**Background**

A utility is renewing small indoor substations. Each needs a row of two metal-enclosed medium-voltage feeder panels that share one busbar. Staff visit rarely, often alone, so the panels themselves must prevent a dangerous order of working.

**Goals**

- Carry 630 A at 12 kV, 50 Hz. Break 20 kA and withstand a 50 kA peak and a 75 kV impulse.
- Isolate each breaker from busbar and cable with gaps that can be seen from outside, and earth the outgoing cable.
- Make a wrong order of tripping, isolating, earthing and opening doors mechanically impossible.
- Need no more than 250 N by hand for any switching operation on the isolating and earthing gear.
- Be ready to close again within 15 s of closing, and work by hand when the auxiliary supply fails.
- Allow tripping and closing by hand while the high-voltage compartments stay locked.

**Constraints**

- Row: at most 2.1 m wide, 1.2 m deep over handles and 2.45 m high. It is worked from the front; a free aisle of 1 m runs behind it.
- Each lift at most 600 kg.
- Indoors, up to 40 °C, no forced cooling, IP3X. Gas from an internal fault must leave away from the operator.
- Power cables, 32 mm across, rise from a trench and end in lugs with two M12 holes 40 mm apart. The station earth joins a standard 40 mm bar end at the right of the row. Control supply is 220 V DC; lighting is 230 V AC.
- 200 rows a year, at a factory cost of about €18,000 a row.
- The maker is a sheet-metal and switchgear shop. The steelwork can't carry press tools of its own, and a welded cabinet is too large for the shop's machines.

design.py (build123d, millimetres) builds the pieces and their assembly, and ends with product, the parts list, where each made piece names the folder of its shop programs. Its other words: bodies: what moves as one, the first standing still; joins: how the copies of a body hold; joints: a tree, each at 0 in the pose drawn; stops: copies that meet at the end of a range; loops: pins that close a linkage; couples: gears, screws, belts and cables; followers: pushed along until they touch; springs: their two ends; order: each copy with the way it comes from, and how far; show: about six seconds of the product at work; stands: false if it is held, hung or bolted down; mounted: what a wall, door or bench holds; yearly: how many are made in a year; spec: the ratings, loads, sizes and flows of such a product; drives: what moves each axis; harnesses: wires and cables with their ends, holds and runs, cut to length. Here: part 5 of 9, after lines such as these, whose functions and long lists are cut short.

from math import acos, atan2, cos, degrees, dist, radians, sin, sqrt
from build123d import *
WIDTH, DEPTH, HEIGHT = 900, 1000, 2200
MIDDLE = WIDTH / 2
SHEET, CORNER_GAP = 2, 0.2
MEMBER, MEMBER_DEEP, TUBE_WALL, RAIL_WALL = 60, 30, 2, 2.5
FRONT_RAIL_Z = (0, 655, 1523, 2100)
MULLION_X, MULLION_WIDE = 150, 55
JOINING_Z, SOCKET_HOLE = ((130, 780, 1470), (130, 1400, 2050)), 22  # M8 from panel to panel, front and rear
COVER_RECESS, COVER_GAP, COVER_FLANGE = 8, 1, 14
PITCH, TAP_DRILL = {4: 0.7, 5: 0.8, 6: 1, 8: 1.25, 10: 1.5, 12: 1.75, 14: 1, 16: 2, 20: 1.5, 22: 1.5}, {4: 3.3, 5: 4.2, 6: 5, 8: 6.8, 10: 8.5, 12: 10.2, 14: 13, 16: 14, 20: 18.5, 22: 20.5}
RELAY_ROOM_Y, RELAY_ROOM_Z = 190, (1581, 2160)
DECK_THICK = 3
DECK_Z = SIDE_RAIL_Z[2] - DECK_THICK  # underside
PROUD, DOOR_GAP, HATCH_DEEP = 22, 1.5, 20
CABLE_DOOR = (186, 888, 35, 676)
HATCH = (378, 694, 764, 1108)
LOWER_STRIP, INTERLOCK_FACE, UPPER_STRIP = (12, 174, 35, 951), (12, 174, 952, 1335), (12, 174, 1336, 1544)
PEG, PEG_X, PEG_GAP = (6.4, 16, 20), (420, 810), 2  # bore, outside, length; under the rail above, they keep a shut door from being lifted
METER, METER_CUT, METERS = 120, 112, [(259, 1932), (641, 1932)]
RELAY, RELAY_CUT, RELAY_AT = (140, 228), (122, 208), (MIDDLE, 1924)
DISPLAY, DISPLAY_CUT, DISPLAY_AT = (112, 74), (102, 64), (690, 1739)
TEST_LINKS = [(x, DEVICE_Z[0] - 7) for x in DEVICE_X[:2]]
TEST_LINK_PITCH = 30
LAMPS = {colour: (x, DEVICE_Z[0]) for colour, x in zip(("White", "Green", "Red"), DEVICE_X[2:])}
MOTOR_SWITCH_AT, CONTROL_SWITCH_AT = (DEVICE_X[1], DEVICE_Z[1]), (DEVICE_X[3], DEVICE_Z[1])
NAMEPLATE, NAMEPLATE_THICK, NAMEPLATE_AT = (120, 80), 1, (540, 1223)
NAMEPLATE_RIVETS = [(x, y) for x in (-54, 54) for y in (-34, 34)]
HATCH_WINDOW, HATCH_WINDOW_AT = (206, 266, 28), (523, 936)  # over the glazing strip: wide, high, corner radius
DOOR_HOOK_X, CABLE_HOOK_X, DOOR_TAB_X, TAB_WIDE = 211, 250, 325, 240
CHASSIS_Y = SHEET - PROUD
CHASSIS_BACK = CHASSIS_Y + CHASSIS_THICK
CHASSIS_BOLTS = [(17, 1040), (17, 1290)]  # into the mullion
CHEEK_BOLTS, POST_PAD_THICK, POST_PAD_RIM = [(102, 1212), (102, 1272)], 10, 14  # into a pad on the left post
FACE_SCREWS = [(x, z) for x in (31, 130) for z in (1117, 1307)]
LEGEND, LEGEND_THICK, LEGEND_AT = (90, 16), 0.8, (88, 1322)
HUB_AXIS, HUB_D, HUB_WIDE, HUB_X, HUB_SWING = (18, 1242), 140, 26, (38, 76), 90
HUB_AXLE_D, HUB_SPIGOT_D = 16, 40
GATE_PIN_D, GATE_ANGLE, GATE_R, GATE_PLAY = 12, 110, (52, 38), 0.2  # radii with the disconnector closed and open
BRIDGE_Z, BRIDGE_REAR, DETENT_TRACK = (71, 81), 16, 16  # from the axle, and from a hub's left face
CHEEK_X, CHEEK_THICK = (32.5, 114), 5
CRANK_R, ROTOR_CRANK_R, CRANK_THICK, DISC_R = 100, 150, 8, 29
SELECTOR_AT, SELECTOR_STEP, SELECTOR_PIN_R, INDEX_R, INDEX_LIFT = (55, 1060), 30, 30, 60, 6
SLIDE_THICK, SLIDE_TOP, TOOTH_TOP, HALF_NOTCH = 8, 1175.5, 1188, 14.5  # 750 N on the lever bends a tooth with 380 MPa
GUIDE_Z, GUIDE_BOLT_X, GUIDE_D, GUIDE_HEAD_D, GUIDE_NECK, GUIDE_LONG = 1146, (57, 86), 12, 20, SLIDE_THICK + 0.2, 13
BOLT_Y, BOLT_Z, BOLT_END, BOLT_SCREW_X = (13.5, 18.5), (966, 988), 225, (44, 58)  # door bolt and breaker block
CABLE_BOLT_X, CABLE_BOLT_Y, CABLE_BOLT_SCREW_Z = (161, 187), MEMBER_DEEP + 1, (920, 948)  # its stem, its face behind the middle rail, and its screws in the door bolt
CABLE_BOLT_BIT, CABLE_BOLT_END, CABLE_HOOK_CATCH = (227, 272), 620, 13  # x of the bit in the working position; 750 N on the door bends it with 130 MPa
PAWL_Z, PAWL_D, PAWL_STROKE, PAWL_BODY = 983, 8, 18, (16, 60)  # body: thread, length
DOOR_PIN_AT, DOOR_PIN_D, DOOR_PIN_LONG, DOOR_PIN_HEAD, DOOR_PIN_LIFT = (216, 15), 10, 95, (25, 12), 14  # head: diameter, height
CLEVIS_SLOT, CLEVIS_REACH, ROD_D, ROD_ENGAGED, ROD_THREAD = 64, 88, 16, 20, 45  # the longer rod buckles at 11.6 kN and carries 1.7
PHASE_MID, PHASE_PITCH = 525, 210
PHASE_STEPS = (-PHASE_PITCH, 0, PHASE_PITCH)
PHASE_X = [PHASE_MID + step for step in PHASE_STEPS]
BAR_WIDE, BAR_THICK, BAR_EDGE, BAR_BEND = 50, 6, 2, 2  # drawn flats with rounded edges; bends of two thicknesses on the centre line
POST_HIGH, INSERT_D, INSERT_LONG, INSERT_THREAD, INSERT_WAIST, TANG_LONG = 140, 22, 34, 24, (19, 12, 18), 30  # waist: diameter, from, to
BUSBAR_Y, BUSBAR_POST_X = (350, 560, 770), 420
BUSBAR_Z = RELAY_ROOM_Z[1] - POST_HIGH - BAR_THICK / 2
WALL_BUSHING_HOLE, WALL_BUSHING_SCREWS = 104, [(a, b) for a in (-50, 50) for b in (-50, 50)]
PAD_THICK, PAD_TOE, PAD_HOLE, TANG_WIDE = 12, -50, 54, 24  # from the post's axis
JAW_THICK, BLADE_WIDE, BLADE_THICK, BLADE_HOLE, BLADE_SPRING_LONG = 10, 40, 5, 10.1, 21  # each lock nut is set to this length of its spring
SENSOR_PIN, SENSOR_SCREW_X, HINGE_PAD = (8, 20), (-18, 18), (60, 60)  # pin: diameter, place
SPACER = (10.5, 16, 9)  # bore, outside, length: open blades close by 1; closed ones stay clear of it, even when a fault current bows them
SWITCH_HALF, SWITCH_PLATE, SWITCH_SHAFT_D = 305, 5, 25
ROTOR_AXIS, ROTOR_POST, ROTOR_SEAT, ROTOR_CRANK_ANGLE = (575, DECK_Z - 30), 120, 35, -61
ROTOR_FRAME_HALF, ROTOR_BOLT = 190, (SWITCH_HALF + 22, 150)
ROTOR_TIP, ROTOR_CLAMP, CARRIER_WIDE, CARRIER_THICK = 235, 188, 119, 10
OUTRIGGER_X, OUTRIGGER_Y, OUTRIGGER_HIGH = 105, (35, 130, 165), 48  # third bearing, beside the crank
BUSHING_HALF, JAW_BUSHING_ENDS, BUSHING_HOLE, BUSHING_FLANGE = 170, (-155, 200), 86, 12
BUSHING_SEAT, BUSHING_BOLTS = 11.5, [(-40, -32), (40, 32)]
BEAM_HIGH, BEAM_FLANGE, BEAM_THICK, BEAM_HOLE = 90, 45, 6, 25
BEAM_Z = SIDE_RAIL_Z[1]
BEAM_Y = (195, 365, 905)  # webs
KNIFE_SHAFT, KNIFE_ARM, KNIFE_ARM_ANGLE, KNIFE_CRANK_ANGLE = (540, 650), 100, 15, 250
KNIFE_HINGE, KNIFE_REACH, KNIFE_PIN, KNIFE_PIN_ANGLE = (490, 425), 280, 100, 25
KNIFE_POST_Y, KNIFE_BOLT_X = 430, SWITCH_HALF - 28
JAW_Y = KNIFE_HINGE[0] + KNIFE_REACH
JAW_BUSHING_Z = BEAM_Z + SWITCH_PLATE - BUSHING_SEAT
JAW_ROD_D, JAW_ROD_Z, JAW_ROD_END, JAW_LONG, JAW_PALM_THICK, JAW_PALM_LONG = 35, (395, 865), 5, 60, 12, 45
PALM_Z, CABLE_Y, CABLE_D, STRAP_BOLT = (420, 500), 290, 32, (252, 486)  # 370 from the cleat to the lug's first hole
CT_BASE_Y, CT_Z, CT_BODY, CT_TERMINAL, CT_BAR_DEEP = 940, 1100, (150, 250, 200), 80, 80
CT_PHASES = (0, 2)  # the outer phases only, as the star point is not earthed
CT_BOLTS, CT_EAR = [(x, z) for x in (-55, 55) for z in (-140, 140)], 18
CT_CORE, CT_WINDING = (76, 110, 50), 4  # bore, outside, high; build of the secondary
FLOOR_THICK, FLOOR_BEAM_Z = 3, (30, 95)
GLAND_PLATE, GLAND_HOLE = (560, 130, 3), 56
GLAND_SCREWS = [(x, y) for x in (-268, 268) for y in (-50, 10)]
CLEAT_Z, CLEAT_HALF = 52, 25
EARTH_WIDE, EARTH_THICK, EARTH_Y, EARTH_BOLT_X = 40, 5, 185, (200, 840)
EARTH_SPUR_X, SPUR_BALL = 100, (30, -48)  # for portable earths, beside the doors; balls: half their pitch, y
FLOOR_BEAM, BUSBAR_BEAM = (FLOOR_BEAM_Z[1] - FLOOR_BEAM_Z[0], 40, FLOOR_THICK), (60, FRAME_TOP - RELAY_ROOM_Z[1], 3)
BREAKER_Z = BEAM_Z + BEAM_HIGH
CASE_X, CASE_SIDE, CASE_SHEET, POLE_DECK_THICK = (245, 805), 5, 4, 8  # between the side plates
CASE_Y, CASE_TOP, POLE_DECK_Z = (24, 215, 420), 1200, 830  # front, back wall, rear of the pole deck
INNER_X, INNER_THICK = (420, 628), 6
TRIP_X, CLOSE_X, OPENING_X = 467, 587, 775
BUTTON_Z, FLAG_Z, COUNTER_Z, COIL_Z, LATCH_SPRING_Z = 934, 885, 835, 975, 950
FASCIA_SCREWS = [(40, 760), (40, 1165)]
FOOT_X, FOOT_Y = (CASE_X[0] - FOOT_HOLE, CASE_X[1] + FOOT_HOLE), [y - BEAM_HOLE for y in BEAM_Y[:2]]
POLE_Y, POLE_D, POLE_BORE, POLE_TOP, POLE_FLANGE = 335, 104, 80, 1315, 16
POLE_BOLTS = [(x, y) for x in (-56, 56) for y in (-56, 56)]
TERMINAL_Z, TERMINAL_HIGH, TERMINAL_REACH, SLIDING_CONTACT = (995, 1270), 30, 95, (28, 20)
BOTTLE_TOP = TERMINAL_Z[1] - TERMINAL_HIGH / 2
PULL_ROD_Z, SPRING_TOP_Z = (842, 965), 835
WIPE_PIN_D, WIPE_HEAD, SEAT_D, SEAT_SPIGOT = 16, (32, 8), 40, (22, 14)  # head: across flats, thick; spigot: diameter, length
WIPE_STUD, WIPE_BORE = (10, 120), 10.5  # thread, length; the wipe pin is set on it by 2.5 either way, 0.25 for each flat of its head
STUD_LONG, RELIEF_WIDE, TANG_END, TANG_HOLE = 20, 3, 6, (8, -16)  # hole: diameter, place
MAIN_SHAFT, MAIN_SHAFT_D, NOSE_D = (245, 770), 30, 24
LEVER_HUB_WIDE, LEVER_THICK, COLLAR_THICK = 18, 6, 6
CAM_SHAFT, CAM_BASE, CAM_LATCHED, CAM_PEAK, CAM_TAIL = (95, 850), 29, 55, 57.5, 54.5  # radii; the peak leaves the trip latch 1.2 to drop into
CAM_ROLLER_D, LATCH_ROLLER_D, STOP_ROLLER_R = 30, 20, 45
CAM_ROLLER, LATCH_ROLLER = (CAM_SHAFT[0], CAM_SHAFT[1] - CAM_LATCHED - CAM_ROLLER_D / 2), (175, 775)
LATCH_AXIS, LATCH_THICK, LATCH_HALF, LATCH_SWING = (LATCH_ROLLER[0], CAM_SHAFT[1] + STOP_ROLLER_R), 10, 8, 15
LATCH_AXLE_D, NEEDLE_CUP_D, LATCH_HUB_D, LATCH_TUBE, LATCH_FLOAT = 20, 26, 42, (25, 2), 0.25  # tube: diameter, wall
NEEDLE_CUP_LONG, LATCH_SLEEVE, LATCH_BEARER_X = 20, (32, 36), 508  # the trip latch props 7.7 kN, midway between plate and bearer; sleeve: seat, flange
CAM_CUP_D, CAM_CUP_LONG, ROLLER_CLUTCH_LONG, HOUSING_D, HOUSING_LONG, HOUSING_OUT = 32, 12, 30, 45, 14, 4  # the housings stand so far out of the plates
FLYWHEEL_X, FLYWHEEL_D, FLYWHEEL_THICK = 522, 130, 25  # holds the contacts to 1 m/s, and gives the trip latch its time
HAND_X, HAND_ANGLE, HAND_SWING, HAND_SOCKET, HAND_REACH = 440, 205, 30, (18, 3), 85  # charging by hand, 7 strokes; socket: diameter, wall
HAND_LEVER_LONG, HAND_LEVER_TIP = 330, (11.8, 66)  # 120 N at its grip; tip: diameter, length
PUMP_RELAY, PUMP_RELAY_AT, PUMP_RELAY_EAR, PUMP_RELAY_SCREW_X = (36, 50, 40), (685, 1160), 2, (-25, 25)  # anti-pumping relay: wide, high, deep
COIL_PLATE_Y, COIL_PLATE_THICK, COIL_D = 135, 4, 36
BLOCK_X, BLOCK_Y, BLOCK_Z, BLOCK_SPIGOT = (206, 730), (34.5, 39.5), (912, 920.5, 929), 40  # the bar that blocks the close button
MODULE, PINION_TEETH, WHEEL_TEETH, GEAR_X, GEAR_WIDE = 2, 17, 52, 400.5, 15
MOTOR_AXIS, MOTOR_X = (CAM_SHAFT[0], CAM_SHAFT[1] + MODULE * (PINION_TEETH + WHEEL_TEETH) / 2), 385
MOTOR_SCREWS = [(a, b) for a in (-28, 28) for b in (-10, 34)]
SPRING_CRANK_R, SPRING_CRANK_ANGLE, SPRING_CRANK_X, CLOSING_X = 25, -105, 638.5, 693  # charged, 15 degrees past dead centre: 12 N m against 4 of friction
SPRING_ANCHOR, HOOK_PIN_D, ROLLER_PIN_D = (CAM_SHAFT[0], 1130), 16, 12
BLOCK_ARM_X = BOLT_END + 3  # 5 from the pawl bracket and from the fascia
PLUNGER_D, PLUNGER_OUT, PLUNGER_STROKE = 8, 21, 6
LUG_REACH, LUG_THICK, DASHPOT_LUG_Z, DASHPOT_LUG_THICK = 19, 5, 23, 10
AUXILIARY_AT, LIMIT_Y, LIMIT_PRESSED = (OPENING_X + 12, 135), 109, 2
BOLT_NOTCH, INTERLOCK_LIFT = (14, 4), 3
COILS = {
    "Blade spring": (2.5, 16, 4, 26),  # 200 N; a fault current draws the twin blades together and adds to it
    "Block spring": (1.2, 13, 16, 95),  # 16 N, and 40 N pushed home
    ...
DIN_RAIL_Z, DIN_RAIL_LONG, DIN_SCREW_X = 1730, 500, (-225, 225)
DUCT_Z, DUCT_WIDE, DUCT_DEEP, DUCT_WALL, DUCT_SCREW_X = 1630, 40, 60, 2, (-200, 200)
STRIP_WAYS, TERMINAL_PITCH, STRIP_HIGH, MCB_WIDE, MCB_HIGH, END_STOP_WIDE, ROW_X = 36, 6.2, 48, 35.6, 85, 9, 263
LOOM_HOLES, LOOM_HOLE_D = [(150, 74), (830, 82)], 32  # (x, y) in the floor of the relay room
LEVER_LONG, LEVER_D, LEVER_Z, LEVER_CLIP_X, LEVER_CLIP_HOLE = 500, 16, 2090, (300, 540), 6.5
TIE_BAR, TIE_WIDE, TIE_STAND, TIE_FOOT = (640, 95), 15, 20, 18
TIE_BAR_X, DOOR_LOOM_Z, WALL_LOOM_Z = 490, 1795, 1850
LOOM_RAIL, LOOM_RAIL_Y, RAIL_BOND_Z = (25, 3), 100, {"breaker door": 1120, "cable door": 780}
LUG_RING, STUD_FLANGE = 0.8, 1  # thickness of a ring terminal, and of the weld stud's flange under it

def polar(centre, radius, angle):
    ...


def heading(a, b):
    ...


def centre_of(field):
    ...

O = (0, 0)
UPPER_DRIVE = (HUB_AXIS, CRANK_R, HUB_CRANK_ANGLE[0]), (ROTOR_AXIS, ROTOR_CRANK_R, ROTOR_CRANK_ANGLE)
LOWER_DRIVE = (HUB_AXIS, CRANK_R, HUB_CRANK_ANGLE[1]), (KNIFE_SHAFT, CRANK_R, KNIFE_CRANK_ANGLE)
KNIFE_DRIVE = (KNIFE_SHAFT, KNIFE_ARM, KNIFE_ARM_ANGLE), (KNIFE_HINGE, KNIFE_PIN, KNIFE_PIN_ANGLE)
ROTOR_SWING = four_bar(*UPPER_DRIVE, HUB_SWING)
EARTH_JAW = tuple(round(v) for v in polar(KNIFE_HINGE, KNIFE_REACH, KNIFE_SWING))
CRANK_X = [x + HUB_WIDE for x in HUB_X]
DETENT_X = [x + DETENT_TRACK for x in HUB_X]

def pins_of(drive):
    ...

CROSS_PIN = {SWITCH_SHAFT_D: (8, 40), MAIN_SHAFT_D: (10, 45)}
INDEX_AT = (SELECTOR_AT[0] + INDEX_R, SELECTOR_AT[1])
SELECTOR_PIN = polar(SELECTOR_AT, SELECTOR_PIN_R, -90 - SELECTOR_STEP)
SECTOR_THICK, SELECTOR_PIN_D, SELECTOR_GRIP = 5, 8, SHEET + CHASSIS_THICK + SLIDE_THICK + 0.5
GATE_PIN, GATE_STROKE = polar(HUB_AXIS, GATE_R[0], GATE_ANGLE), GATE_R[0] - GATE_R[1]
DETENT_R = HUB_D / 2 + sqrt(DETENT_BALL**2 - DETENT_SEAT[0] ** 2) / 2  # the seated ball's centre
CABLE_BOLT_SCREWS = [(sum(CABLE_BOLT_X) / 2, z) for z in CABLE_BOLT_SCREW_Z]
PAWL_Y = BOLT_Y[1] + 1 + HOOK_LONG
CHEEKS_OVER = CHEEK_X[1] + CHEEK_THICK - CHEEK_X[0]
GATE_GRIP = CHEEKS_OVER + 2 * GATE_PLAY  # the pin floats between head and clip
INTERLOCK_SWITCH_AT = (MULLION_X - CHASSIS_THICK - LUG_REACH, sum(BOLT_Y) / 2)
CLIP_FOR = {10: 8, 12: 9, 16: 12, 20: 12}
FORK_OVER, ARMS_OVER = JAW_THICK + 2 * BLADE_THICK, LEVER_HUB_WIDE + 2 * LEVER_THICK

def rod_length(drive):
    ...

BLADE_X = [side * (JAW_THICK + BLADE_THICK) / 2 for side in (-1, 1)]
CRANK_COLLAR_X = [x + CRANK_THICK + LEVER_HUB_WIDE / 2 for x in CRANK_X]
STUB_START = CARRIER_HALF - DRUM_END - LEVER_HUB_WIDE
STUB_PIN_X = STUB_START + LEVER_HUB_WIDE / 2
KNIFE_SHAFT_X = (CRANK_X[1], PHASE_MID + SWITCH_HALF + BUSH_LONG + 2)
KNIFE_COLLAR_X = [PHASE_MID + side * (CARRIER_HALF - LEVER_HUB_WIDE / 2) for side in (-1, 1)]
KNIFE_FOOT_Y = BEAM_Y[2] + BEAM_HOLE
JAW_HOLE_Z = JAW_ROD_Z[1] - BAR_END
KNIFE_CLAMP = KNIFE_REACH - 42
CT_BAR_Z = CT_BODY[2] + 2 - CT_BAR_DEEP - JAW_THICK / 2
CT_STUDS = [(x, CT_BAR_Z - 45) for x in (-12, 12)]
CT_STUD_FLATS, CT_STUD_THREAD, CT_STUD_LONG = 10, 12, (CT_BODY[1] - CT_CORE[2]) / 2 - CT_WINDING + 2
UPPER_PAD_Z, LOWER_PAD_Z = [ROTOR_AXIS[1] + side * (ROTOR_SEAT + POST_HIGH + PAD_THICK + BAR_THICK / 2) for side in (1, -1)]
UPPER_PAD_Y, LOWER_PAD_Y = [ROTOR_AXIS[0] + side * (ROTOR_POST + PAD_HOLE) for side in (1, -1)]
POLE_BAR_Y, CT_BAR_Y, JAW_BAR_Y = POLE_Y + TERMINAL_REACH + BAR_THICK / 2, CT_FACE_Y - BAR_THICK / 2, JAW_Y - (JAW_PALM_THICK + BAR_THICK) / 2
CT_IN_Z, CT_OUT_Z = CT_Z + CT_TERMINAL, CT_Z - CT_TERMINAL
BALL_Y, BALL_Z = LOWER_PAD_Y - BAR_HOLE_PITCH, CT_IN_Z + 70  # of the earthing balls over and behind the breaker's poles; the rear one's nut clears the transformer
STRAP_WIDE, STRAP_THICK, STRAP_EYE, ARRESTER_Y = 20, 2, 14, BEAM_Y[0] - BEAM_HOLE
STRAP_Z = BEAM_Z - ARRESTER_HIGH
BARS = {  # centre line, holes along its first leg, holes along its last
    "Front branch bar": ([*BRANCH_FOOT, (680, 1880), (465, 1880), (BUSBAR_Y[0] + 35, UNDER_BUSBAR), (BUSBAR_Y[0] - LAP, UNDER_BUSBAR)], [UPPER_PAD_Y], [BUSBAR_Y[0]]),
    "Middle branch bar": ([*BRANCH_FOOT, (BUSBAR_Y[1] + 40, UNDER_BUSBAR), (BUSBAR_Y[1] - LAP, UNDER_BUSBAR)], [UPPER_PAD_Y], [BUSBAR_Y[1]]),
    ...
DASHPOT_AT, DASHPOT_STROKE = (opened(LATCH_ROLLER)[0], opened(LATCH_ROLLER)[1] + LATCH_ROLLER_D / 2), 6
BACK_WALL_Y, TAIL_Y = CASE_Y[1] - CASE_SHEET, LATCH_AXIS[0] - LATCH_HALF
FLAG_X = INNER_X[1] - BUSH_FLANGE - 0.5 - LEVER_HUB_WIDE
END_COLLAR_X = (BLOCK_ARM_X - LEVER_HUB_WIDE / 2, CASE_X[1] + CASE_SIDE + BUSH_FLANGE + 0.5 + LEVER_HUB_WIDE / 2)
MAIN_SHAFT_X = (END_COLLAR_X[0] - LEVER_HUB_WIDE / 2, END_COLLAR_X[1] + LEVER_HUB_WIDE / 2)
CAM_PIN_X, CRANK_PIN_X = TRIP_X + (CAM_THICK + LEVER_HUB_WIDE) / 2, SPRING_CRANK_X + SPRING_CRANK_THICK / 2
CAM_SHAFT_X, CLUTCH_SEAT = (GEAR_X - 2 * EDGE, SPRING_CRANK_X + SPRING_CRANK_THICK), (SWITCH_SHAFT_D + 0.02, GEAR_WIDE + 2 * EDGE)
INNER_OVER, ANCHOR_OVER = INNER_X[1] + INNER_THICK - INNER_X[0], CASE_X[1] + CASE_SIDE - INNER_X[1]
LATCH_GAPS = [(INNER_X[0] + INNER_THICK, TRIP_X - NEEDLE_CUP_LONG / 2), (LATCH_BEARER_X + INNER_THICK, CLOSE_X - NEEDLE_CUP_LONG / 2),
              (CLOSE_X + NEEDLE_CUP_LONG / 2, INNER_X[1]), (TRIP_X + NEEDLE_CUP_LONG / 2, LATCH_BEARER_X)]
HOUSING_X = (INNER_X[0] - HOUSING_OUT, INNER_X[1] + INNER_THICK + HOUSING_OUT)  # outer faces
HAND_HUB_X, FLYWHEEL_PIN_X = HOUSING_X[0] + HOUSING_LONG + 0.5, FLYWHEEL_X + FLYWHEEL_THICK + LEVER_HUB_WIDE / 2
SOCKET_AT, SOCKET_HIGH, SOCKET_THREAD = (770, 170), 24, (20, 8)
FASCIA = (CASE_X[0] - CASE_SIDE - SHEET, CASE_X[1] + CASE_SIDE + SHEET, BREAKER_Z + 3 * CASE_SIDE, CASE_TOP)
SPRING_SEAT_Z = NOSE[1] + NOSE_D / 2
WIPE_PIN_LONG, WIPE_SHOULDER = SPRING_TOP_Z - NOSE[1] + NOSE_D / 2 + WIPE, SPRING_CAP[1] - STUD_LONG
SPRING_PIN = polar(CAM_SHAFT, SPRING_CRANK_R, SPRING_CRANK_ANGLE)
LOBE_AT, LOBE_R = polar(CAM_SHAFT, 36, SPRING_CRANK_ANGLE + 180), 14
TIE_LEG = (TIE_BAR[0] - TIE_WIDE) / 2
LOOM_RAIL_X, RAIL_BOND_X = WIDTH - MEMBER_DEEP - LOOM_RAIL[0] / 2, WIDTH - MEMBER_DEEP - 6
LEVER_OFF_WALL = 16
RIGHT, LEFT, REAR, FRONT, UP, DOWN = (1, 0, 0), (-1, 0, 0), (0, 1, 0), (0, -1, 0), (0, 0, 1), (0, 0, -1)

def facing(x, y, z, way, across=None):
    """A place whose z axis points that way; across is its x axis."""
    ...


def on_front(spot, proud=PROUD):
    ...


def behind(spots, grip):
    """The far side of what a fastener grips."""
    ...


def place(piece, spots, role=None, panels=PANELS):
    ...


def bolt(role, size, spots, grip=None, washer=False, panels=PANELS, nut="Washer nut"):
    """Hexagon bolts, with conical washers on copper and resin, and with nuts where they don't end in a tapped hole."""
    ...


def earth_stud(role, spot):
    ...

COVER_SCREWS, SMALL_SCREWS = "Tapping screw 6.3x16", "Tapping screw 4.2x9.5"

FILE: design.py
place("Hatch pane", on_front(HATCH_WINDOW_AT, PROUD + HATCH_DEEP))
place("Nameplate", on_front(NAMEPLATE_AT))
place("Rivet", [on_front(NAMEPLATE_AT) * Pos(*spot, NAMEPLATE_THICK) for spot in NAMEPLATE_RIVETS])
place("Door hook", Pos(DOOR_HOOK_X, SHEET - PROUD, BOLT_Z[1]))
SILL_Z = FRONT_RAIL_Z[1] + MEMBER
place("Door pin", facing(*DOOR_PIN_AT, SILL_Z + DOOR_PIN_LIFT, DOWN))
place("Door ramp", Pos(DOOR_PIN_AT[0], SHEET - PROUD, SILL_Z + DOOR_PIN_LIFT - DOOR_PIN_LONG))
place("Door finger", Pos(DOOR_PIN_AT[0], SHEET - PROUD, SILL_Z))
place("Door tab", Pos(DOOR_TAB_X, -0.1, CABLE_DOOR[3]))
place("Cable door hook", Pos(CABLE_HOOK_X, SHEET - PROUD, CABLE_BOLT_END))
for door, rail in (("cable door", FRONT_RAIL_Z[1]), ("breaker door", FRONT_RAIL_Z[2])):
    pegs = [facing(x, 0, rail - PEG_GAP - PEG[1] / 2, REAR) for x in PEG_X]
    place("Weld bush", [peg * Pos(0, 0, SHEET - PROUD) for peg in pegs], f"{door} bushes")
    place("Door peg", pegs, f"{door} pegs")
    bolt(f"{door} peg bolts", "M6x30", [peg * Pos(0, 0, PEG[2]) for peg in pegs])

# instruments
for piece in ("Meter case", "Meter dial", "Meter glass"):
    place(piece, [on_front(spot) for spot in METERS], "meters")
for piece in ("Relay case", "Relay screen"):
    place(piece, on_front(RELAY_AT), "relay")
place("Live display", on_front(DISPLAY_AT), "display")
for colour, spot in LAMPS.items():
    for piece in ("Lamp body", f"{colour} lens"):
        place(piece, on_front(spot), "lamps")
place("Motor switch body", on_front(MOTOR_SWITCH_AT))
place("Motor switch knob", on_front(MOTOR_SWITCH_AT))
for piece in ("body", "knob", "contacts"):
    place(f"Control switch {piece}", on_front(CONTROL_SWITCH_AT))
place("Ring nut", [on_front(spot, PROUD - SHEET) for spot in (*LAMPS.values(), MOTOR_SWITCH_AT)], "device nuts")
place("Test link base", [on_front(spot) for spot in TEST_LINKS], "test links")
place("Nut M8", behind([on_front((x, z + side * TEST_LINK_PITCH / 2)) for x, z in TEST_LINKS for side in (-1, 1)], SHEET), "test link nuts")


def on_axis(x, axis, turn=0):
    """A place on an axis that runs along x."""
    return Pos(x, *axis) * Rot(turn, 0, 0)


def clipped(role, piece, d, grip, spots):
    place(piece, spots, role)
    place(f"Clip {CLIP_FOR[d]}", [spot * Pos(0, 0, grip + 0.1) for spot in spots], f"{role} clips")


def pinned(piece, role, x, axis, pins):
    pin, d = ("Dowel 10x45", MAIN_SHAFT_D) if axis == MAIN_SHAFT else ("Spring pin", SWITCH_SHAFT_D)
    place(piece, on_axis(x, axis), role)
    place(pin, facing(x, axis[0], axis[1] + CROSS_PIN[d][1] / 2, DOWN), pins)


def collar(role, x, axis, pins):
    pinned("Main collar" if axis == MAIN_SHAFT else "Shaft collar", f"{role} collar", x, axis, pins)


def roller(role, piece, x, axis):
    place("Dowel 12x30", facing(x + ARMS_OVER / 2, *axis, LEFT), f"{role} pin")
    if piece:
        place(piece, facing(x + LEVER_HUB_WIDE / 2 - 0.2, *axis, LEFT), role)


def blade_clamps(role, x, axes):
    """A bolt with its plain shank through both blades, and a spring under its lock nut; all point to the left, away from the nearer wall."""
    spots = [facing(x + FORK_OVER / 2, *axis, RIGHT) for axis in axes]
    place("Clamp bolt", spots, role)
    place("Blade spring", behind(spots, FORK_OVER), f"{role} springs")
    place("Lock nut M10", behind(spots, FORK_OVER + BLADE_SPRING_LONG), f"{role} lock nuts")


def position_switch(role, x, y, tip, across=RIGHT, pressed=0, wall=None):
    """Put through a plain hole in a lug from above, with its nut below; tip is the height of the plunger's end, and wall the way to the lug's weld."""
    face = tip + PLUNGER_OUT - pressed
    place("Switch case", facing(x, y, face, DOWN, across), role)
    place("Switch plunger", facing(x, y, face + pressed, DOWN), f"{role} plunger")
    place("Switch nut", facing(x, y, face - (LUG_THICK if wall else DASHPOT_LUG_THICK), DOWN), f"{role} nut")
    if wall:
        place("Switch lug", facing(x, y, face, DOWN, wall), f"{role} lug")


def fixed_contact(role, foot, post, kind):
    top = foot * Pos(0, 0, POST_HIGH)
    place(post, foot, f"{role} post")
    place(f"{kind} pad", top, f"{role} pad")
    place(f"{kind} tongue", top, f"{role} tongue")
    bolt(f"{role} bolts", "M12x25", behind([foot], SWITCH_PLATE), washer=True)
    if post == "Contact post":
        place("Insert", foot, f"{role} post inserts")
        place("Dowel 8x20", foot * Pos(SENSOR_PIN[1], 0, -SWITCH_PLATE), f"{role} post inserts")
    else:
        bolt(f"{role} bolts", "M8x30", [top * Pos(x, 0, PAD_THICK) for x in SENSOR_SCREW_X], washer=True)


# beams, cable entry and earth
BEAMS = ("Front beam", "Middle beam", "Switch beam")
for piece, y, way in zip(BEAMS, BEAM_Y, (FRONT, FRONT, REAR)):
    place(piece, facing(MIDDLE, y, BEAM_Z + BEAM_HIGH / 2, way), "beams")
place("Rear beam", [facing(MIDDLE, CT_BASE_Y, CT_Z + z, REAR) for _, z in CT_BOLTS[:2]], "rear beams")
place("Floor beam", [facing(MIDDLE, y, sum(FLOOR_BEAM_Z) / 2, REAR) for y in (EARTH_Y - BEAM_HOLE, CABLE_Y + CLEAT_HALF, EARTH_JAW[0] - BEAM_HOLE)])
place("Busbar beam", facing(BUSBAR_POST_X, BUSBAR_Y[0], RELAY_ROOM_Z[1], UP, REAR))
gland = Pos(PHASE_MID, CABLE_Y, FLOOR_THICK)
place("Gland plate", gland)
place("Cable grommet", [gland * Pos(x, 0) for x in PHASE_STEPS])
place("Button screw M5x6", [gland * Pos(*spot, GLAND_PLATE[2]) for spot in GLAND_SCREWS], "gland screws")
cleats = [facing(x, CABLE_Y + CLEAT_HALF, CLEAT_Z, FRONT) for x in PHASE_X]
place("Cable cleat", cleats)
place("Nut M10", behind(cleats, FLOOR_THICK), "Cable cleat nuts")
EARTH_TOP = FLOOR_BEAM_Z[1] + EARTH_THICK
place("Main earth bar", Pos(EARTH_SPUR_X, EARTH_Y, FLOOR_BEAM_Z[1]), panels=[0])
place("Earthing bar", Pos(EARTH_BOLT_X[0], EARTH_JAW[0], FLOOR_BEAM_Z[1]))
place("Earth tongue", [Pos(x, EARTH_JAW[0], EARTH_TOP) for x in PHASE_X])
place("Earth link", Pos(EARTH_BOLT_X[0], EARTH_Y, EARTH_TOP) * Rot(0, 0, 90))
place("Earth spur", Pos(EARTH_SPUR_X, EARTH_Y, EARTH_TOP))
bolt("earth bolts", "M12x30", [Pos(EARTH_SPUR_X, EARTH_Y, EARTH_TOP + EARTH_THICK)], 2 * EARTH_THICK + FLOOR_THICK, True, nut="Nut")
spur_balls = [Pos(EARTH_SPUR_X + side * SPUR_BALL[0], SPUR_BALL[1], EARTH_TOP + EARTH_THICK) for side in (-1, 1)]
place("Earth ball", spur_balls, "spur balls")
place("Washer nut M12", behind(spur_balls, EARTH_THICK), "spur balls nuts")
for x, link in zip(EARTH_BOLT_X, (EARTH_THICK, 0)):
    bolt("earth bolts", "M12x30", [Pos(x, y, EARTH_TOP + link) for y in (EARTH_Y, EARTH_JAW[0])], link + EARTH_THICK + FLOOR_THICK, True, nut="Nut")
joining = [facing(WIDTH - TUBE_WALL, y, z, LEFT) for y, levels in zip((MEMBER / 2, DEPTH - MEMBER / 2), JOINING_Z) for z in levels]
bolt("joining bolts", "M8x16", joining, panels=[0])
place("Weld nut", [Pos(-WIDTH, 0, 0) * spot for spot in behind(joining, 2 * TUBE_WALL)], "joining nuts", [1])

# rotary disconnector
rotor = on_axis(PHASE_MID, ROTOR_AXIS)
for hand, way in (("left", LEFT), ("right", RIGHT)):
    x = PHASE_MID + way[0] * SWITCH_HALF
    place("Rotor frame side", facing(x, *ROTOR_AXIS, way), f"rotor {hand} side")
    place("Shaft bush", facing(x, *ROTOR_AXIS, way), "rotor bushes")
    place(f"{hand.capitalize()} knife side", on_axis(x, KNIFE_SHAFT), f"knife {hand} side")
    place("Shaft bush", facing(x, *KNIFE_SHAFT, way), "knife bushes")
place("Rotor frame end", [rotor * Rot(turn, 0, 0) * Pos(0, -ROTOR_FRAME_HALF, -ROTOR_SEAT) for turn in (180, 0)])
place("Rotor carrier", rotor * Pos(0, 0, BUSHING_SEAT))
place("Rotor drive stub", rotor * Rot(0, 0, 180) * Pos(STUB_START, 0))
place("Rotor idle stub", rotor * Pos(STUB_START, 0))
place("Drum end", [rotor * Rot(0, 0, turn) * Pos(STUB_PIN_X, 0) for turn in (180, 0)])
place("Spring pin", [rotor * facing(side * STUB_PIN_X, 0, CROSS_PIN[SWITCH_SHAFT_D][1] / 2, DOWN) for side in (-1, 1)], "stub pins")
place("Rotor shroud", [rotor * Rot(turn, 0, 0) for turn in (0, 180)])
place("Outrigger", on_axis(OUTRIGGER_X, ROTOR_AXIS))
place("Shaft bush", facing(OUTRIGGER_X, *ROTOR_AXIS, LEFT), "outrigger bush")
place("Parking tongue", [on_axis(x, ROTOR_AXIS, ROTOR_SWING - 180) for x in PHASE_X])
bolt("deck bolts", "M8x12", [Pos(PHASE_MID + a * ROTOR_BOLT[0], ROTOR_AXIS[0] + b * ROTOR_BOLT[1], DECK_Z + DECK_THICK) for a in (-1, 1) for b in (-1, 1)])
for n, x in enumerate(PHASE_X):
    pole = on_axis(x, ROTOR_AXIS)
    place("Rotor insulator", pole, f"rotor {n}")
    place("Rotor blade", [pole * Pos(shift, 0) for shift in BLADE_X], f"rotor {n} inserts")
    bolt("rotor bolts", "M6x20", [pole * Pos(*spot, BUSHING_SEAT + BUSHING_FLANGE) for spot in BUSHING_BOLTS], washer=True)
    ends = [polar(ROTOR_AXIS, ROTOR_CLAMP, angle) for angle in (-90, 90)]
    blade_clamps("rotor clamps", x, ends)
    place("Blade spacer", [facing(x - SPACER[2] / 2, *end, RIGHT) for end in ends], "rotor spacers")
    for level, turn in (("top", 0), ("bottom", 180)):
        fixed_contact(f"{level} {n}", pole * Rot(turn, 0, 0) * Pos(0, ROTOR_POST, ROTOR_SEAT), "Contact post", "Rotor")

# lower switch
place("Post bearer", Pos(PHASE_MID, KNIFE_POST_Y, BEAM_Z), "bearers")
place("Bushing bearer", Pos(PHASE_MID, JAW_Y, BEAM_Z), "bearers")
place("Knife shaft", on_axis(KNIFE_SHAFT_X[0], KNIFE_SHAFT))
for x in KNIFE_COLLAR_X:
    collar("knife stop", x, KNIFE_SHAFT, "knife dowels")
bolt("knife bolts", "M8x12", [facing(PHASE_MID + side * KNIFE_BOLT_X, BEAM_Y[1] - BEAM_THICK, KNIFE_SHAFT[1], FRONT) for side in (-1, 1)])
bolt("knife foot bolts", "M8x16", [facing(PHASE_MID + side * KNIFE_BOLT_X, KNIFE_FOOT_Y, BEAM_Z - SWITCH_PLATE, DOWN) for side in (-1, 1)], washer=True)
ARM_PIN, BLADE_PIN = pins_of(KNIFE_DRIVE)
for n, x in enumerate(PHASE_X):
    jaw = Pos(x, JAW_Y, JAW_BUSHING_Z)
    place("Jaw bushing", jaw, f"jaw {n}")
    place("Jaw rod", jaw, f"jaw {n} inserts")
    bolt("jaw bolts", "M6x20", [jaw * Pos(*spot, BUSHING_SEAT + BUSHING_FLANGE) for spot in BUSHING_BOLTS], washer=True)
    fixed_contact(f"hinge {n}", facing(x, KNIFE_POST_Y, BEAM_Z, DOWN), "Sensing insulator", "Hinge")
    place("Knife blade", [on_axis(x + shift, KNIFE_HINGE) for shift in BLADE_X], f"knife {n}")
    blade_clamps(f"knife {n} clamps", x, [polar(KNIFE_HINGE, KNIFE_CLAMP, 0), KNIFE_HINGE])
    place("Blade spacer", facing(x - SPACER[2] / 2, *polar(KNIFE_HINGE, KNIFE_CLAMP, 0), RIGHT), f"knife {n} spacer")
    pinned("Knife arm", "Knife arm", x, KNIFE_SHAFT, "knife dowels")
    place("Knife link", on_axis(x, BLADE_PIN, heading(BLADE_PIN, ARM_PIN) - 90), f"link {n}")
    clipped(f"knife {n} pin", "Fork pin", 10, FORK_OVER, [facing(x + FORK_OVER / 2, *BLADE_PIN, LEFT)])
    place("Dowel 10x30", facing(x + ARMS_OVER / 2, *ARM_PIN, LEFT), "arm pins")

# interlock and drive rods
place("Interlock face", on_front(centre_of(INTERLOCK_FACE)))
place("Legend plate", on_front(LEGEND_AT))
place("Button screw M6x8", [on_front(spot) for spot in FACE_SCREWS], "face screws")
place("Chassis", Pos(MULLION_X, CHASSIS_Y, HUB_AXIS[1]))
bolt("chassis bolts", "M8x12", [facing(MULLION_X + RAIL_WALL, *spot, RIGHT) for spot in CHASSIS_BOLTS])
for hand, x in zip(("Left", "Right"), CHEEK_X):
    place(f"{hand} cheek", on_axis(x, HUB_AXIS), "cheeks")
bolt("cheek bolts", "M8x16", [facing(CHEEK_X[0] + CHEEK_THICK, *spot, RIGHT) for spot in CHEEK_BOLTS])
place("Detent bridge", on_axis(CHEEK_X[0] + CHEEK_THICK, HUB_AXIS) * Pos(0, 0, BRIDGE_Z[0]))
clipped("hub pins", "Hub axle", HUB_AXLE_D, CHEEKS_OVER, [facing(CHEEK_X[0], *HUB_AXIS, RIGHT, FRONT)])
clipped("gate pin", "Gate pin", GATE_PIN_D, GATE_GRIP, [facing(CHEEK_X[0] - GATE_PLAY, *GATE_PIN, RIGHT, FRONT)])
place("Locking slide", Pos(GUIDE_BOLT_X[0], CHASSIS_BACK, GUIDE_Z))
place("Slide guide", [facing(x, CHASSIS_BACK, GUIDE_Z, REAR) for x in GUIDE_BOLT_X])
bolt("guide bolts", "M8x20", [on_front((x, GUIDE_Z)) for x in GUIDE_BOLT_X])
place("Door bolt", Pos(BOLT_SCREW_X[0], CHASSIS_BACK + SLIDE_THICK, sum(BOLT_Z) / 2))
place("Button screw M6x12", [facing(x, CHASSIS_BACK + SLIDE_THICK + BOLT_Y[1] - BOLT_Y[0], sum(BOLT_Z) / 2, REAR) for x in BOLT_SCREW_X], "door bolt screws")
place("Cable door bolt", Pos(CABLE_BOLT_SCREWS[0][0], BOLT_Y[1], CABLE_BOLT_SCREW_Z[0]))
place("Button screw M6x12", [facing(x, 2 * BOLT_Y[1] - BOLT_Y[0], z, REAR) for x, z in CABLE_BOLT_SCREWS], "cable bolt screws")
for piece in ("Pawl body", "Pawl"):
    place(piece, facing(DOOR_HOOK_X, PAWL_Y, PAWL_Z, REAR))
position_switch("interlock switch", *INTERLOCK_SWITCH_AT, BOLT_Z[1] - INTERLOCK_LIFT, wall=RIGHT)
place("Selector rose", on_front(SELECTOR_AT))
place("Selector handle", on_front(SELECTOR_AT))
place("Selector sector", on_front(SELECTOR_AT, PROUD - SELECTOR_GRIP))
place("Dowel 8x10", on_front(SELECTOR_PIN, PROUD - SELECTOR_GRIP - SECTOR_THICK), "selector pin")
place("Button screw M5x10", behind([on_front(SELECTOR_AT)], SELECTOR_GRIP + SECTOR_THICK), "selector screw")
place("Index body", on_front(INDEX_AT))
place("Index knob", on_front(INDEX_AT))
for n, (level, drive) in enumerate((("upper", UPPER_DRIVE), ("lower", LOWER_DRIVE))):
    place(f"{level.capitalize()} switch hub", on_axis(HUB_X[n], HUB_AXIS), f"{level} hub")
    place(f"{level.capitalize()} hub crank", on_axis(CRANK_X[n], HUB_AXIS), f"{level} hub crank")
    place("Detent body", on_axis(DETENT_X[n], HUB_AXIS) * Pos(0, 0, HUB_D / 2 + 0.5), f"{level} detent body")
    place("Detent ball", on_axis(DETENT_X[n], HUB_AXIS) * Pos(0, 0, DETENT_R), f"{level} detent")
    place(("Rotor crank", "Drive crank")[n], on_axis(CRANK_X[n] + CRANK_THICK / 2, drive[1][0], drive[1][2]), f"{level} crank")
    collar(f"{level} crank", CRANK_COLLAR_X[n], drive[1][0], ("rotor dowel", "knife dowels")[n])
    near, far = pins_of(drive)
    middle = CRANK_X[n] + CRANK_THICK / 2
    ends = [on_axis(middle, a, heading(a, b) - 90) for a, b in ((near, far), (far, near))]
    place(f"{level.capitalize()} drive rod", ends[0] * Pos(0, 0, (dist(near, far) - rod_length(drive)) / 2), f"{level} rod")
    place("Clevis", ends, f"{level} clevises")
    place("Rod nut", [end * Pos(0, 0, CLEVIS_REACH) for end in ends], f"{level} lock nuts")
    for end, pin in (("near", near), ("far", far)):
        clipped(f"{level} rod {end} pin", "Fork pin", 10, FORK_OVER, [facing(middle + FORK_OVER / 2, *pin, LEFT)])

# vacuum breaker
place("Breaker back", on_axis(PHASE_MID, MAIN_SHAFT))
place("Pole deck", Pos(PHASE_MID, POLE_Y, POLE_DECK_Z))
place("Mechanism plate", [on_axis(x, MAIN_SHAFT) for x in INNER_X])
place("Motor plate", on_axis(MOTOR_X, MOTOR_AXIS))
place("Coil plate", facing(INNER_X[0] + INNER_THICK, COIL_PLATE_Y, COIL_Z, FRONT))
for n, hand in enumerate(("left", "right")):
    place(f"{hand.capitalize()} breaker side", on_axis(CASE_X[n], MAIN_SHAFT), f"breaker {hand} side")
    bolt("foot bolts", "M10x20", [Pos(FOOT_X[n], y, BREAKER_Z + CASE_SIDE) for y in FOOT_Y], washer=True)
    place("Button screw M5x6", [facing(FASCIA[n], *spot, (LEFT, RIGHT)[n]) for spot in FASCIA_SCREWS], "fascia screws")
place("Fascia", on_front(centre_of(FASCIA), SHEET - CASE_Y[0]))
place("Fascia collar", behind([on_front(centre_of(HATCH), SHEET - CASE_Y[0])], 0))
place("Sight pane", on_front(((TRIP_X + CLOSE_X) / 2, FLAG_Z), -CASE_Y[0]))
place("Breaker socket", Pos(*SOCKET_AT, CASE_TOP))
place("Counter", on_front((TRIP_X, COUNTER_Z), SHEET - CASE_Y[0]))
place("Main bush", [facing(x, *MAIN_SHAFT, RIGHT) for x in (CASE_X[0] - CASE_SIDE, *INNER_X)] + [facing(CASE_X[1] + CASE_SIDE, *MAIN_SHAFT, LEFT)])
place("Bearing housing", facing(HOUSING_X[0], *CAM_SHAFT, RIGHT), "cam housings")
place("Cam bearing", facing(HOUSING_X[0] + (HOUSING_LONG - CAM_CUP_LONG) / 2, *CAM_SHAFT, RIGHT), "cam bearings")
for roles, spot in ((("cam housings", "cam bearings"), facing(HOUSING_X[1], *CAM_SHAFT, LEFT)), (("hand hub", "hand clutch"), facing(HAND_HUB_X, *CAM_SHAFT, RIGHT))):
    for piece, role in zip(("Clutch housing", "Roller clutch"), roles):
        place(piece, spot, role)
place("Charging socket", on_axis(HAND_X, CAM_SHAFT, HAND_ANGLE - 90) * Pos(0, 0, HOUSING_D / 2))
place("Flywheel", on_axis(FLYWHEEL_X, CAM_SHAFT), "flywheel")
collar("flywheel", FLYWHEEL_PIN_X, CAM_SHAFT, "cam dowels")
place("Latch bearer", on_axis(LATCH_BEARER_X, LATCH_AXIS))
place("Antipump relay", on_front(PUMP_RELAY_AT, -BACK_WALL_Y))
place("Button screw M4x6", [on_front(PUMP_RELAY_AT, -BACK_WALL_Y) * Pos(x, 0, PUMP_RELAY_EAR) for x in PUMP_RELAY_SCREW_X], "antipump screws")
place("Main shaft", on_axis(MAIN_SHAFT_X[0], MAIN_SHAFT))
for role, x in zip(("blocking", "end"), END_COLLAR_X):
    collar(role, x, MAIN_SHAFT, "end dowels")
collar("flag", FLAG_X + LEVER_HUB_WIDE / 2, MAIN_SHAFT, "main dowels")
place("Blocking arm", on_axis(BLOCK_ARM_X, MAIN_SHAFT), "blocking")
place("Close block", Pos(BLOCK_X[0], BLOCK_Y[0], BLOCK_Z[0]))
BLOCK_SPRING = (sum(BLOCK_Y) / 2, sum(BLOCK_Z[:2]) / 2)
place("Block spring", facing(BLOCK_X[1], *BLOCK_SPRING, RIGHT))
place("Position flag", on_axis(FLAG_X, MAIN_SHAFT), "flag")
for role, x, front in (("drive arm", TRIP_X, "Cam roller"), ("opening arm", OPENING_X, None)):
    pinned("Roller arm", role, x, MAIN_SHAFT, "main dowels")
    roller(f"{role} tip", front, x, CAM_ROLLER)
    roller(f"{role} roller", "Latch roller", x, LATCH_ROLLER)
place("Cam shaft", on_axis(CAM_SHAFT_X[0], CAM_SHAFT))
place("Closing cam", on_axis(TRIP_X, CAM_SHAFT))
place("Spring pin", facing(CAM_PIN_X, CAM_SHAFT[0], CAM_SHAFT[1] + 20, DOWN), "cam dowels")
pinned("Stop arm", "stop arm", CLOSE_X, CAM_SHAFT, "cam dowels")
roller("stop arm roller", "Latch roller", CLOSE_X, polar(CAM_SHAFT, STOP_ROLLER_R, 90))
place("Spring crank", on_axis(CRANK_PIN_X, CAM_SHAFT), "spring crank")
place("Spring pin", facing(CRANK_PIN_X, CAM_SHAFT[0] + 20, CAM_SHAFT[1], FRONT), "cam dowels")
place("Crank pin", facing(SPRING_CRANK_X, *SPRING_PIN, RIGHT))
ON_LOBE = LOBE_AT[1] + sqrt((LOBE_R + PLUNGER_D / 2) ** 2 - (LIMIT_Y - LOBE_AT[0]) ** 2) - PLUNGER_D / 2
position_switch("limit switch", INNER_X[1] + INNER_THICK + LUG_REACH, LIMIT_Y, ON_LOBE, FRONT, LIMIT_PRESSED, LEFT)
position_switch("auxiliary switch", *AUXILIARY_AT, DASHPOT_AT[1] + DASHPOT_LUG_Z + DASHPOT_LUG_THICK - PLUNGER_OUT)
clipped("anchor", "Spring anchor", HOOK_PIN_D, ANCHOR_OVER, [facing(CASE_X[1] + CASE_SIDE, *SPRING_ANCHOR, LEFT, REAR)])
for piece, x, pin in (("Closing spring", CLOSING_X, SPRING_PIN), ("Opening spring", OPENING_X, CAM_ROLLER)):
    place(piece, on_axis(x, SPRING_ANCHOR, heading(SPRING_ANCHOR, pin) - 90) * Pos(0, 0, -(HOOK_PIN_D + COILS[piece][0]) / 2) * Rot(0, 0, 90))
place("Charging wheel", facing(GEAR_X, *CAM_SHAFT, RIGHT))
place("One way clutch", facing(GEAR_X, *CAM_SHAFT, RIGHT))
place("Motor pinion", facing(GEAR_X, *MOTOR_AXIS, RIGHT, UP))
place("Motor shaft", facing(MOTOR_X, *MOTOR_AXIS, RIGHT, UP))
place("Motor case", facing(MOTOR_X, *MOTOR_AXIS, RIGHT))
place("Bolt M5x12", [facing(MOTOR_X, *MOTOR_AXIS, RIGHT) * Pos(*spot, CASE_SIDE) for spot in MOTOR_SCREWS], "motor screws")
clipped("latch axle", "Latch axle", LATCH_AXLE_D, INNER_OVER, [facing(INNER_X[0], *LATCH_AXIS, RIGHT, UP)])
for kind, (x, _) in zip(("Outer", "Inner", "Outer", "Outer"), LATCH_GAPS):
    place(f"{kind} latch spacer", facing(x + LATCH_FLOAT, *LATCH_AXIS, RIGHT), "latch spacers")
RELEASES = {"trip": TRIP_X, "close": CLOSE_X}

for name, x in RELEASES.items():
    place(f"{name.capitalize()} latch", on_axis(x, LATCH_AXIS), f"{name} latch")
    place("Latch sleeve", facing(x, *LATCH_AXIS, RIGHT), f"{name} sleeve")
    place("Needle bearing", facing(x + NEEDLE_CUP_LONG / 2, *LATCH_AXIS, LEFT), f"{name} bearing")
    place("Latch spring", facing(x, BACK_WALL_Y, LATCH_SPRING_Z, FRONT), f"{name} spring")
    place(f"{name.capitalize()} button", facing(x, CASE_Y[0], BUTTON_Z, REAR), f"{name} button")
    place("Coil body", facing(x, COIL_PLATE_Y, COIL_Z, FRONT), f"{name} coil")
    place("Coil plunger", facing(x, COIL_PLATE_Y, COIL_Z, FRONT), f"{name} plunger")
place("Dashpot lug", on_axis(OPENING_X, DASHPOT_AT) * Pos(0, 0, DASHPOT_LUG_Z))
place("Dashpot body", on_axis(OPENING_X, DASHPOT_AT))
place("Dashpot rod", on_axis(OPENING_X, DASHPOT_AT))
for n, x in enumerate(PHASE_X):
    pinned("Pole lever", f"lever {n}", x, MAIN_SHAFT, "main dowels")
    bolt("pole bolts", "M8x25", [Pos(x + a, POLE_Y + b, POLE_DECK_Z + POLE_FLANGE) for a, b in POLE_BOLTS], washer=True)
    place("Cap screw M10x50", Pos(x, POLE_Y, BOTTLE_TOP + TERMINAL_HIGH), f"stem screw {n}")
    place("Rod insert", Pos(x, POLE_Y, PULL_ROD_Z[0]), f"Pull rod {n} inserts")
    place("Nut M10", facing(x, POLE_Y, SPRING_TOP_Z - WIPE_PIN_LONG - WIPE_HEAD[1], DOWN), f"Wipe nut {n}")
    for piece, z in (("Pole shell", POLE_DECK_Z), ("Lower terminal", TERMINAL_Z[0]), ("Upper terminal", TERMINAL_Z[1]), ("Sliding contact", TERMINAL_Z[0] - TERMINAL_HIGH / 2), ("Contact rod", PULL_ROD_Z[1]),
                     ("Pull rod", PULL_ROD_Z[0]), ("Wipe stud", PULL_ROD_Z[0] + STUD_LONG - WIPE_STUD[1]), ("Wipe pin", SPRING_TOP_Z), ("Spring cap", SPRING_TOP_Z),
                     ("Spring seat", SPRING_SEAT_Z), ("Contact spring", SPRING_SEAT_Z + COLLAR_THICK)):
        place(piece, Pos(x, POLE_Y, z), f"{piece} {n}")
    for piece in ("Interrupter bottle", "Interrupter stem"):
        place(piece, facing(x, POLE_Y, BOTTLE_TOP, DOWN), f"{piece} {n}")

# transformers, arresters and bars
HALF_BAR = BAR_THICK / 2
for n in CT_PHASES:
    ct = facing(PHASE_X[n], CT_BASE_Y, CT_Z, FRONT)
    place("CT casting", ct, f"transformer {n}")
    place("CT primary", ct * Pos(0, 0, CT_BAR_Z), f"primary {n}")
    place("CT terminal", [ct * Pos(0, side * CT_TERMINAL, CT_BAR_Z + JAW_THICK / 2) for side in (-1, 1)], f"primary ends {n}")
    for piece in ("core", "winding"):
        place(f"CT {piece}", ct * Pos(0, 0, CT_BAR_Z) * Rot(90, 0, 0), f"{piece} {n}")
    place("CT secondary stud", [ct * facing(x, -CT_CORE[2] / 2 - CT_WINDING, z, FRONT) for x, z in CT_STUDS], f"secondary {n}")
    place("Button screw M5x10", [ct * facing(x, -CT_CORE[2] / 2 - CT_WINDING - CT_STUD_LONG - LUG_RING, z, FRONT) for x, z in CT_STUDS], "secondary screws")
    bolt("transformer bolts", "M8x30", [ct * Pos(*spot, CT_EAR) for spot in CT_BOLTS], washer=True)
    bolt("bar bolts", "M12x25", [facing(PHASE_X[n], CT_BAR_Y - HALF_BAR, z, FRONT) for z in (CT_IN_Z, CT_OUT_Z)], washer=True)
for n, (x, branch) in enumerate(zip(PHASE_X, BARS)):
    place("Arrester", facing(x, ARRESTER_Y, BEAM_Z, DOWN))
    place("Arrester strap", Pos(x, ARRESTER_Y, STRAP_Z))
    bolt("strap bolts", "M10x20", [facing(x, ARRESTER_Y, STRAP_Z - STRAP_THICK, DOWN)], washer=True)
    bolt("ear bolts", "M8x25", [facing(x + JAW_THICK / 2 + STRAP_THICK, *STRAP_BOLT, RIGHT)], JAW_THICK + STRAP_THICK, True)
    place(branch, on_axis(x, BARS[branch][0][0]), "branch bars")
    for link in ("Breaker link", "Transformer link", "Jaw link" if n in CT_PHASES else "Through link"):
        place(link, on_axis(x, BARS[link][0][0]))
    if n not in CT_PHASES:
        bolt("bar bolts", "M12x35", [facing(x, CT_BAR_Y - HALF_BAR, CT_IN_Z, FRONT)], 2 * BAR_THICK, True)
    balls = [facing(x, BALL_Y, LOWER_PAD_Z - HALF_BAR, DOWN), facing(x, CT_BAR_Y - HALF_BAR, BALL_Z, FRONT)]
    place("Earth ball", balls, "earth balls")
    place("Washer nut M12", behind(balls, BAR_THICK), "earth balls nuts")
    bolt("bar bolts", "M12x25", [facing(x, POLE_BAR_Y + HALF_BAR, z, REAR) for z in TERMINAL_Z], washer=True)
    pads = [facing(x, UPPER_PAD_Y, UPPER_PAD_Z + HALF_BAR, UP), facing(x, LOWER_PAD_Y, LOWER_PAD_Z - HALF_BAR, DOWN)]
    bolt("pad bolts", "M12x40", behind(pads, BAR_THICK + PAD_THICK), BAR_THICK + PAD_THICK, True)  # heads toward the earthed frame
    bolt("bar bolts", "M12x40", [facing(x, JAW_BAR_Y - HALF_BAR, JAW_HOLE_Z, FRONT)], BAR_THICK + JAW_PALM_THICK, True)
    hanger = facing(BUSBAR_POST_X, BUSBAR_Y[n], RELAY_ROOM_Z[1], DOWN)
    place("Post insulator", hanger)
    bolt("hanger bolts", "M12x25", behind([hanger], BUSBAR_BEAM[2]))
    place("Busbar", Pos(PHASE_MID + WIDTH / 2, BUSBAR_Y[n], BUSBAR_Z), panels=[0])
    bolt("busbar bolts", "M12x25", [hanger * Pos(0, 0, POST_HIGH + BAR_THICK)], washer=True)
    bolt("busbar bolts", "M12x35", [Pos(x, BUSBAR_Y[n], BUSBAR_Z + HALF_BAR)], 2 * BAR_THICK, True)
    bushing = facing(COVER_RECESS, BUSBAR_Y[n], BUSBAR_Z, LEFT)
    place("Wall bushing", bushing, panels=[1])
    place(COVER_SCREWS, [bushing * Pos(*spot, 8) for spot in WALL_BUSHING_SCREWS], "bushing screws", [1])

# relay room
WALL = SHEET - RELAY_ROOM_Y
place("Terminal rail", on_front((MIDDLE, DIN_RAIL_Z), WALL))
place("Wiring duct", on_front((MIDDLE, DUCT_Z), WALL))
place("Duct lid", on_front((MIDDLE, DUCT_Z), WALL))
place(SMALL_SCREWS, [on_front((MIDDLE + x, DIN_RAIL_Z), WALL + 1) for x in DIN_SCREW_X] + [on_front((MIDDLE + x, DUCT_Z), WALL + DUCT_WALL) for x in DUCT_SCREW_X], "wall screws")
place("Lever clip", [on_front((x, LEVER_Z), WALL) for x in LEVER_CLIP_X])
for k, (piece, long) in enumerate((("Operating lever", LEVER_LONG), ("Charging lever", HAND_LEVER_LONG - HAND_LEVER_TIP[1]))):
    place(piece, facing((sum(LEVER_CLIP_X) - long) / 2, -WALL - LEVER_OFF_WALL, LEVER_Z, RIGHT), "stowed lever", [k])
RAIL_ROW = [("Terminal strip", STRIP_WAYS * TERMINAL_PITCH), *[("Control breaker", MCB_WIDE)] * 3, ("End stop", END_STOP_WIDE)]
for n, (piece, _) in enumerate(RAIL_ROW):
    place(piece, on_front((ROW_X + sum(wide for _, wide in RAIL_ROW[:n]), DIN_RAIL_Z), WALL), f"rail place {n}")
place("Tie bar", on_front((TIE_BAR_X, WALL_LOOM_Z), WALL), "wall tie bar")
place("Tie bar", facing(TIE_BAR_X, SHEET - PROUD, DOOR_LOOM_Z, REAR, LEFT), "door tie bar")
WALL_BOND = facing(TIE_BAR_X + TIE_LEG, -WALL - TIE_STAND, WALL_LOOM_Z, FRONT)
RAIL_BONDS = {door: facing(RAIL_BOND_X, LOOM_RAIL_Y, z, FRONT) for door, z in RAIL_BOND_Z.items()}
earth_stud("wall", WALL_BOND)
for door, spot in RAIL_BONDS.items():
    place("Button screw M5x6", spot * Pos(0, 0, LUG_RING), f"{door} earth screw")
place("Loom grommet", [Pos(x, y, RELAY_ROOM_Z[0]) for x, y in LOOM_HOLES])


# ---------------------------------------------------------------- materials and bought parts
GREY, RED, ZINC, EPOXY = "#d9dad6 paint", "#d8232f paint", "zinc steel", "#8c2f1c plastic"
PIECES, BODIES = {}, {"frame": []}
JOINS, JOINTS, STOPS, LOOPS, COUPLES, FOLLOWERS, SPRINGS, DRIVES, ORDER = ([] for _ in range(9))


def made(material, finish, *names):
    PIECES.update({name: {"folder": name.lower().replace(" ", "_"), "material": material, "finish": finish} for name in names})


def bought(unit, *parts):
    """Each part of a unit is (name, material, finish, grams, threads ...)."""
    for name, material, finish, grams, *threads in parts:
        PIECES[name] = {"bought": unit, "material": material, "finish": finish, "grams": grams} | ({"threads": threads} if threads else {})


def thread(male, d, start, end, at=O, pitch=None):
    return {"male": male, "d": d, "pitch": pitch or PITCH[d], "from": [*at, start], "to": [*at, end]}
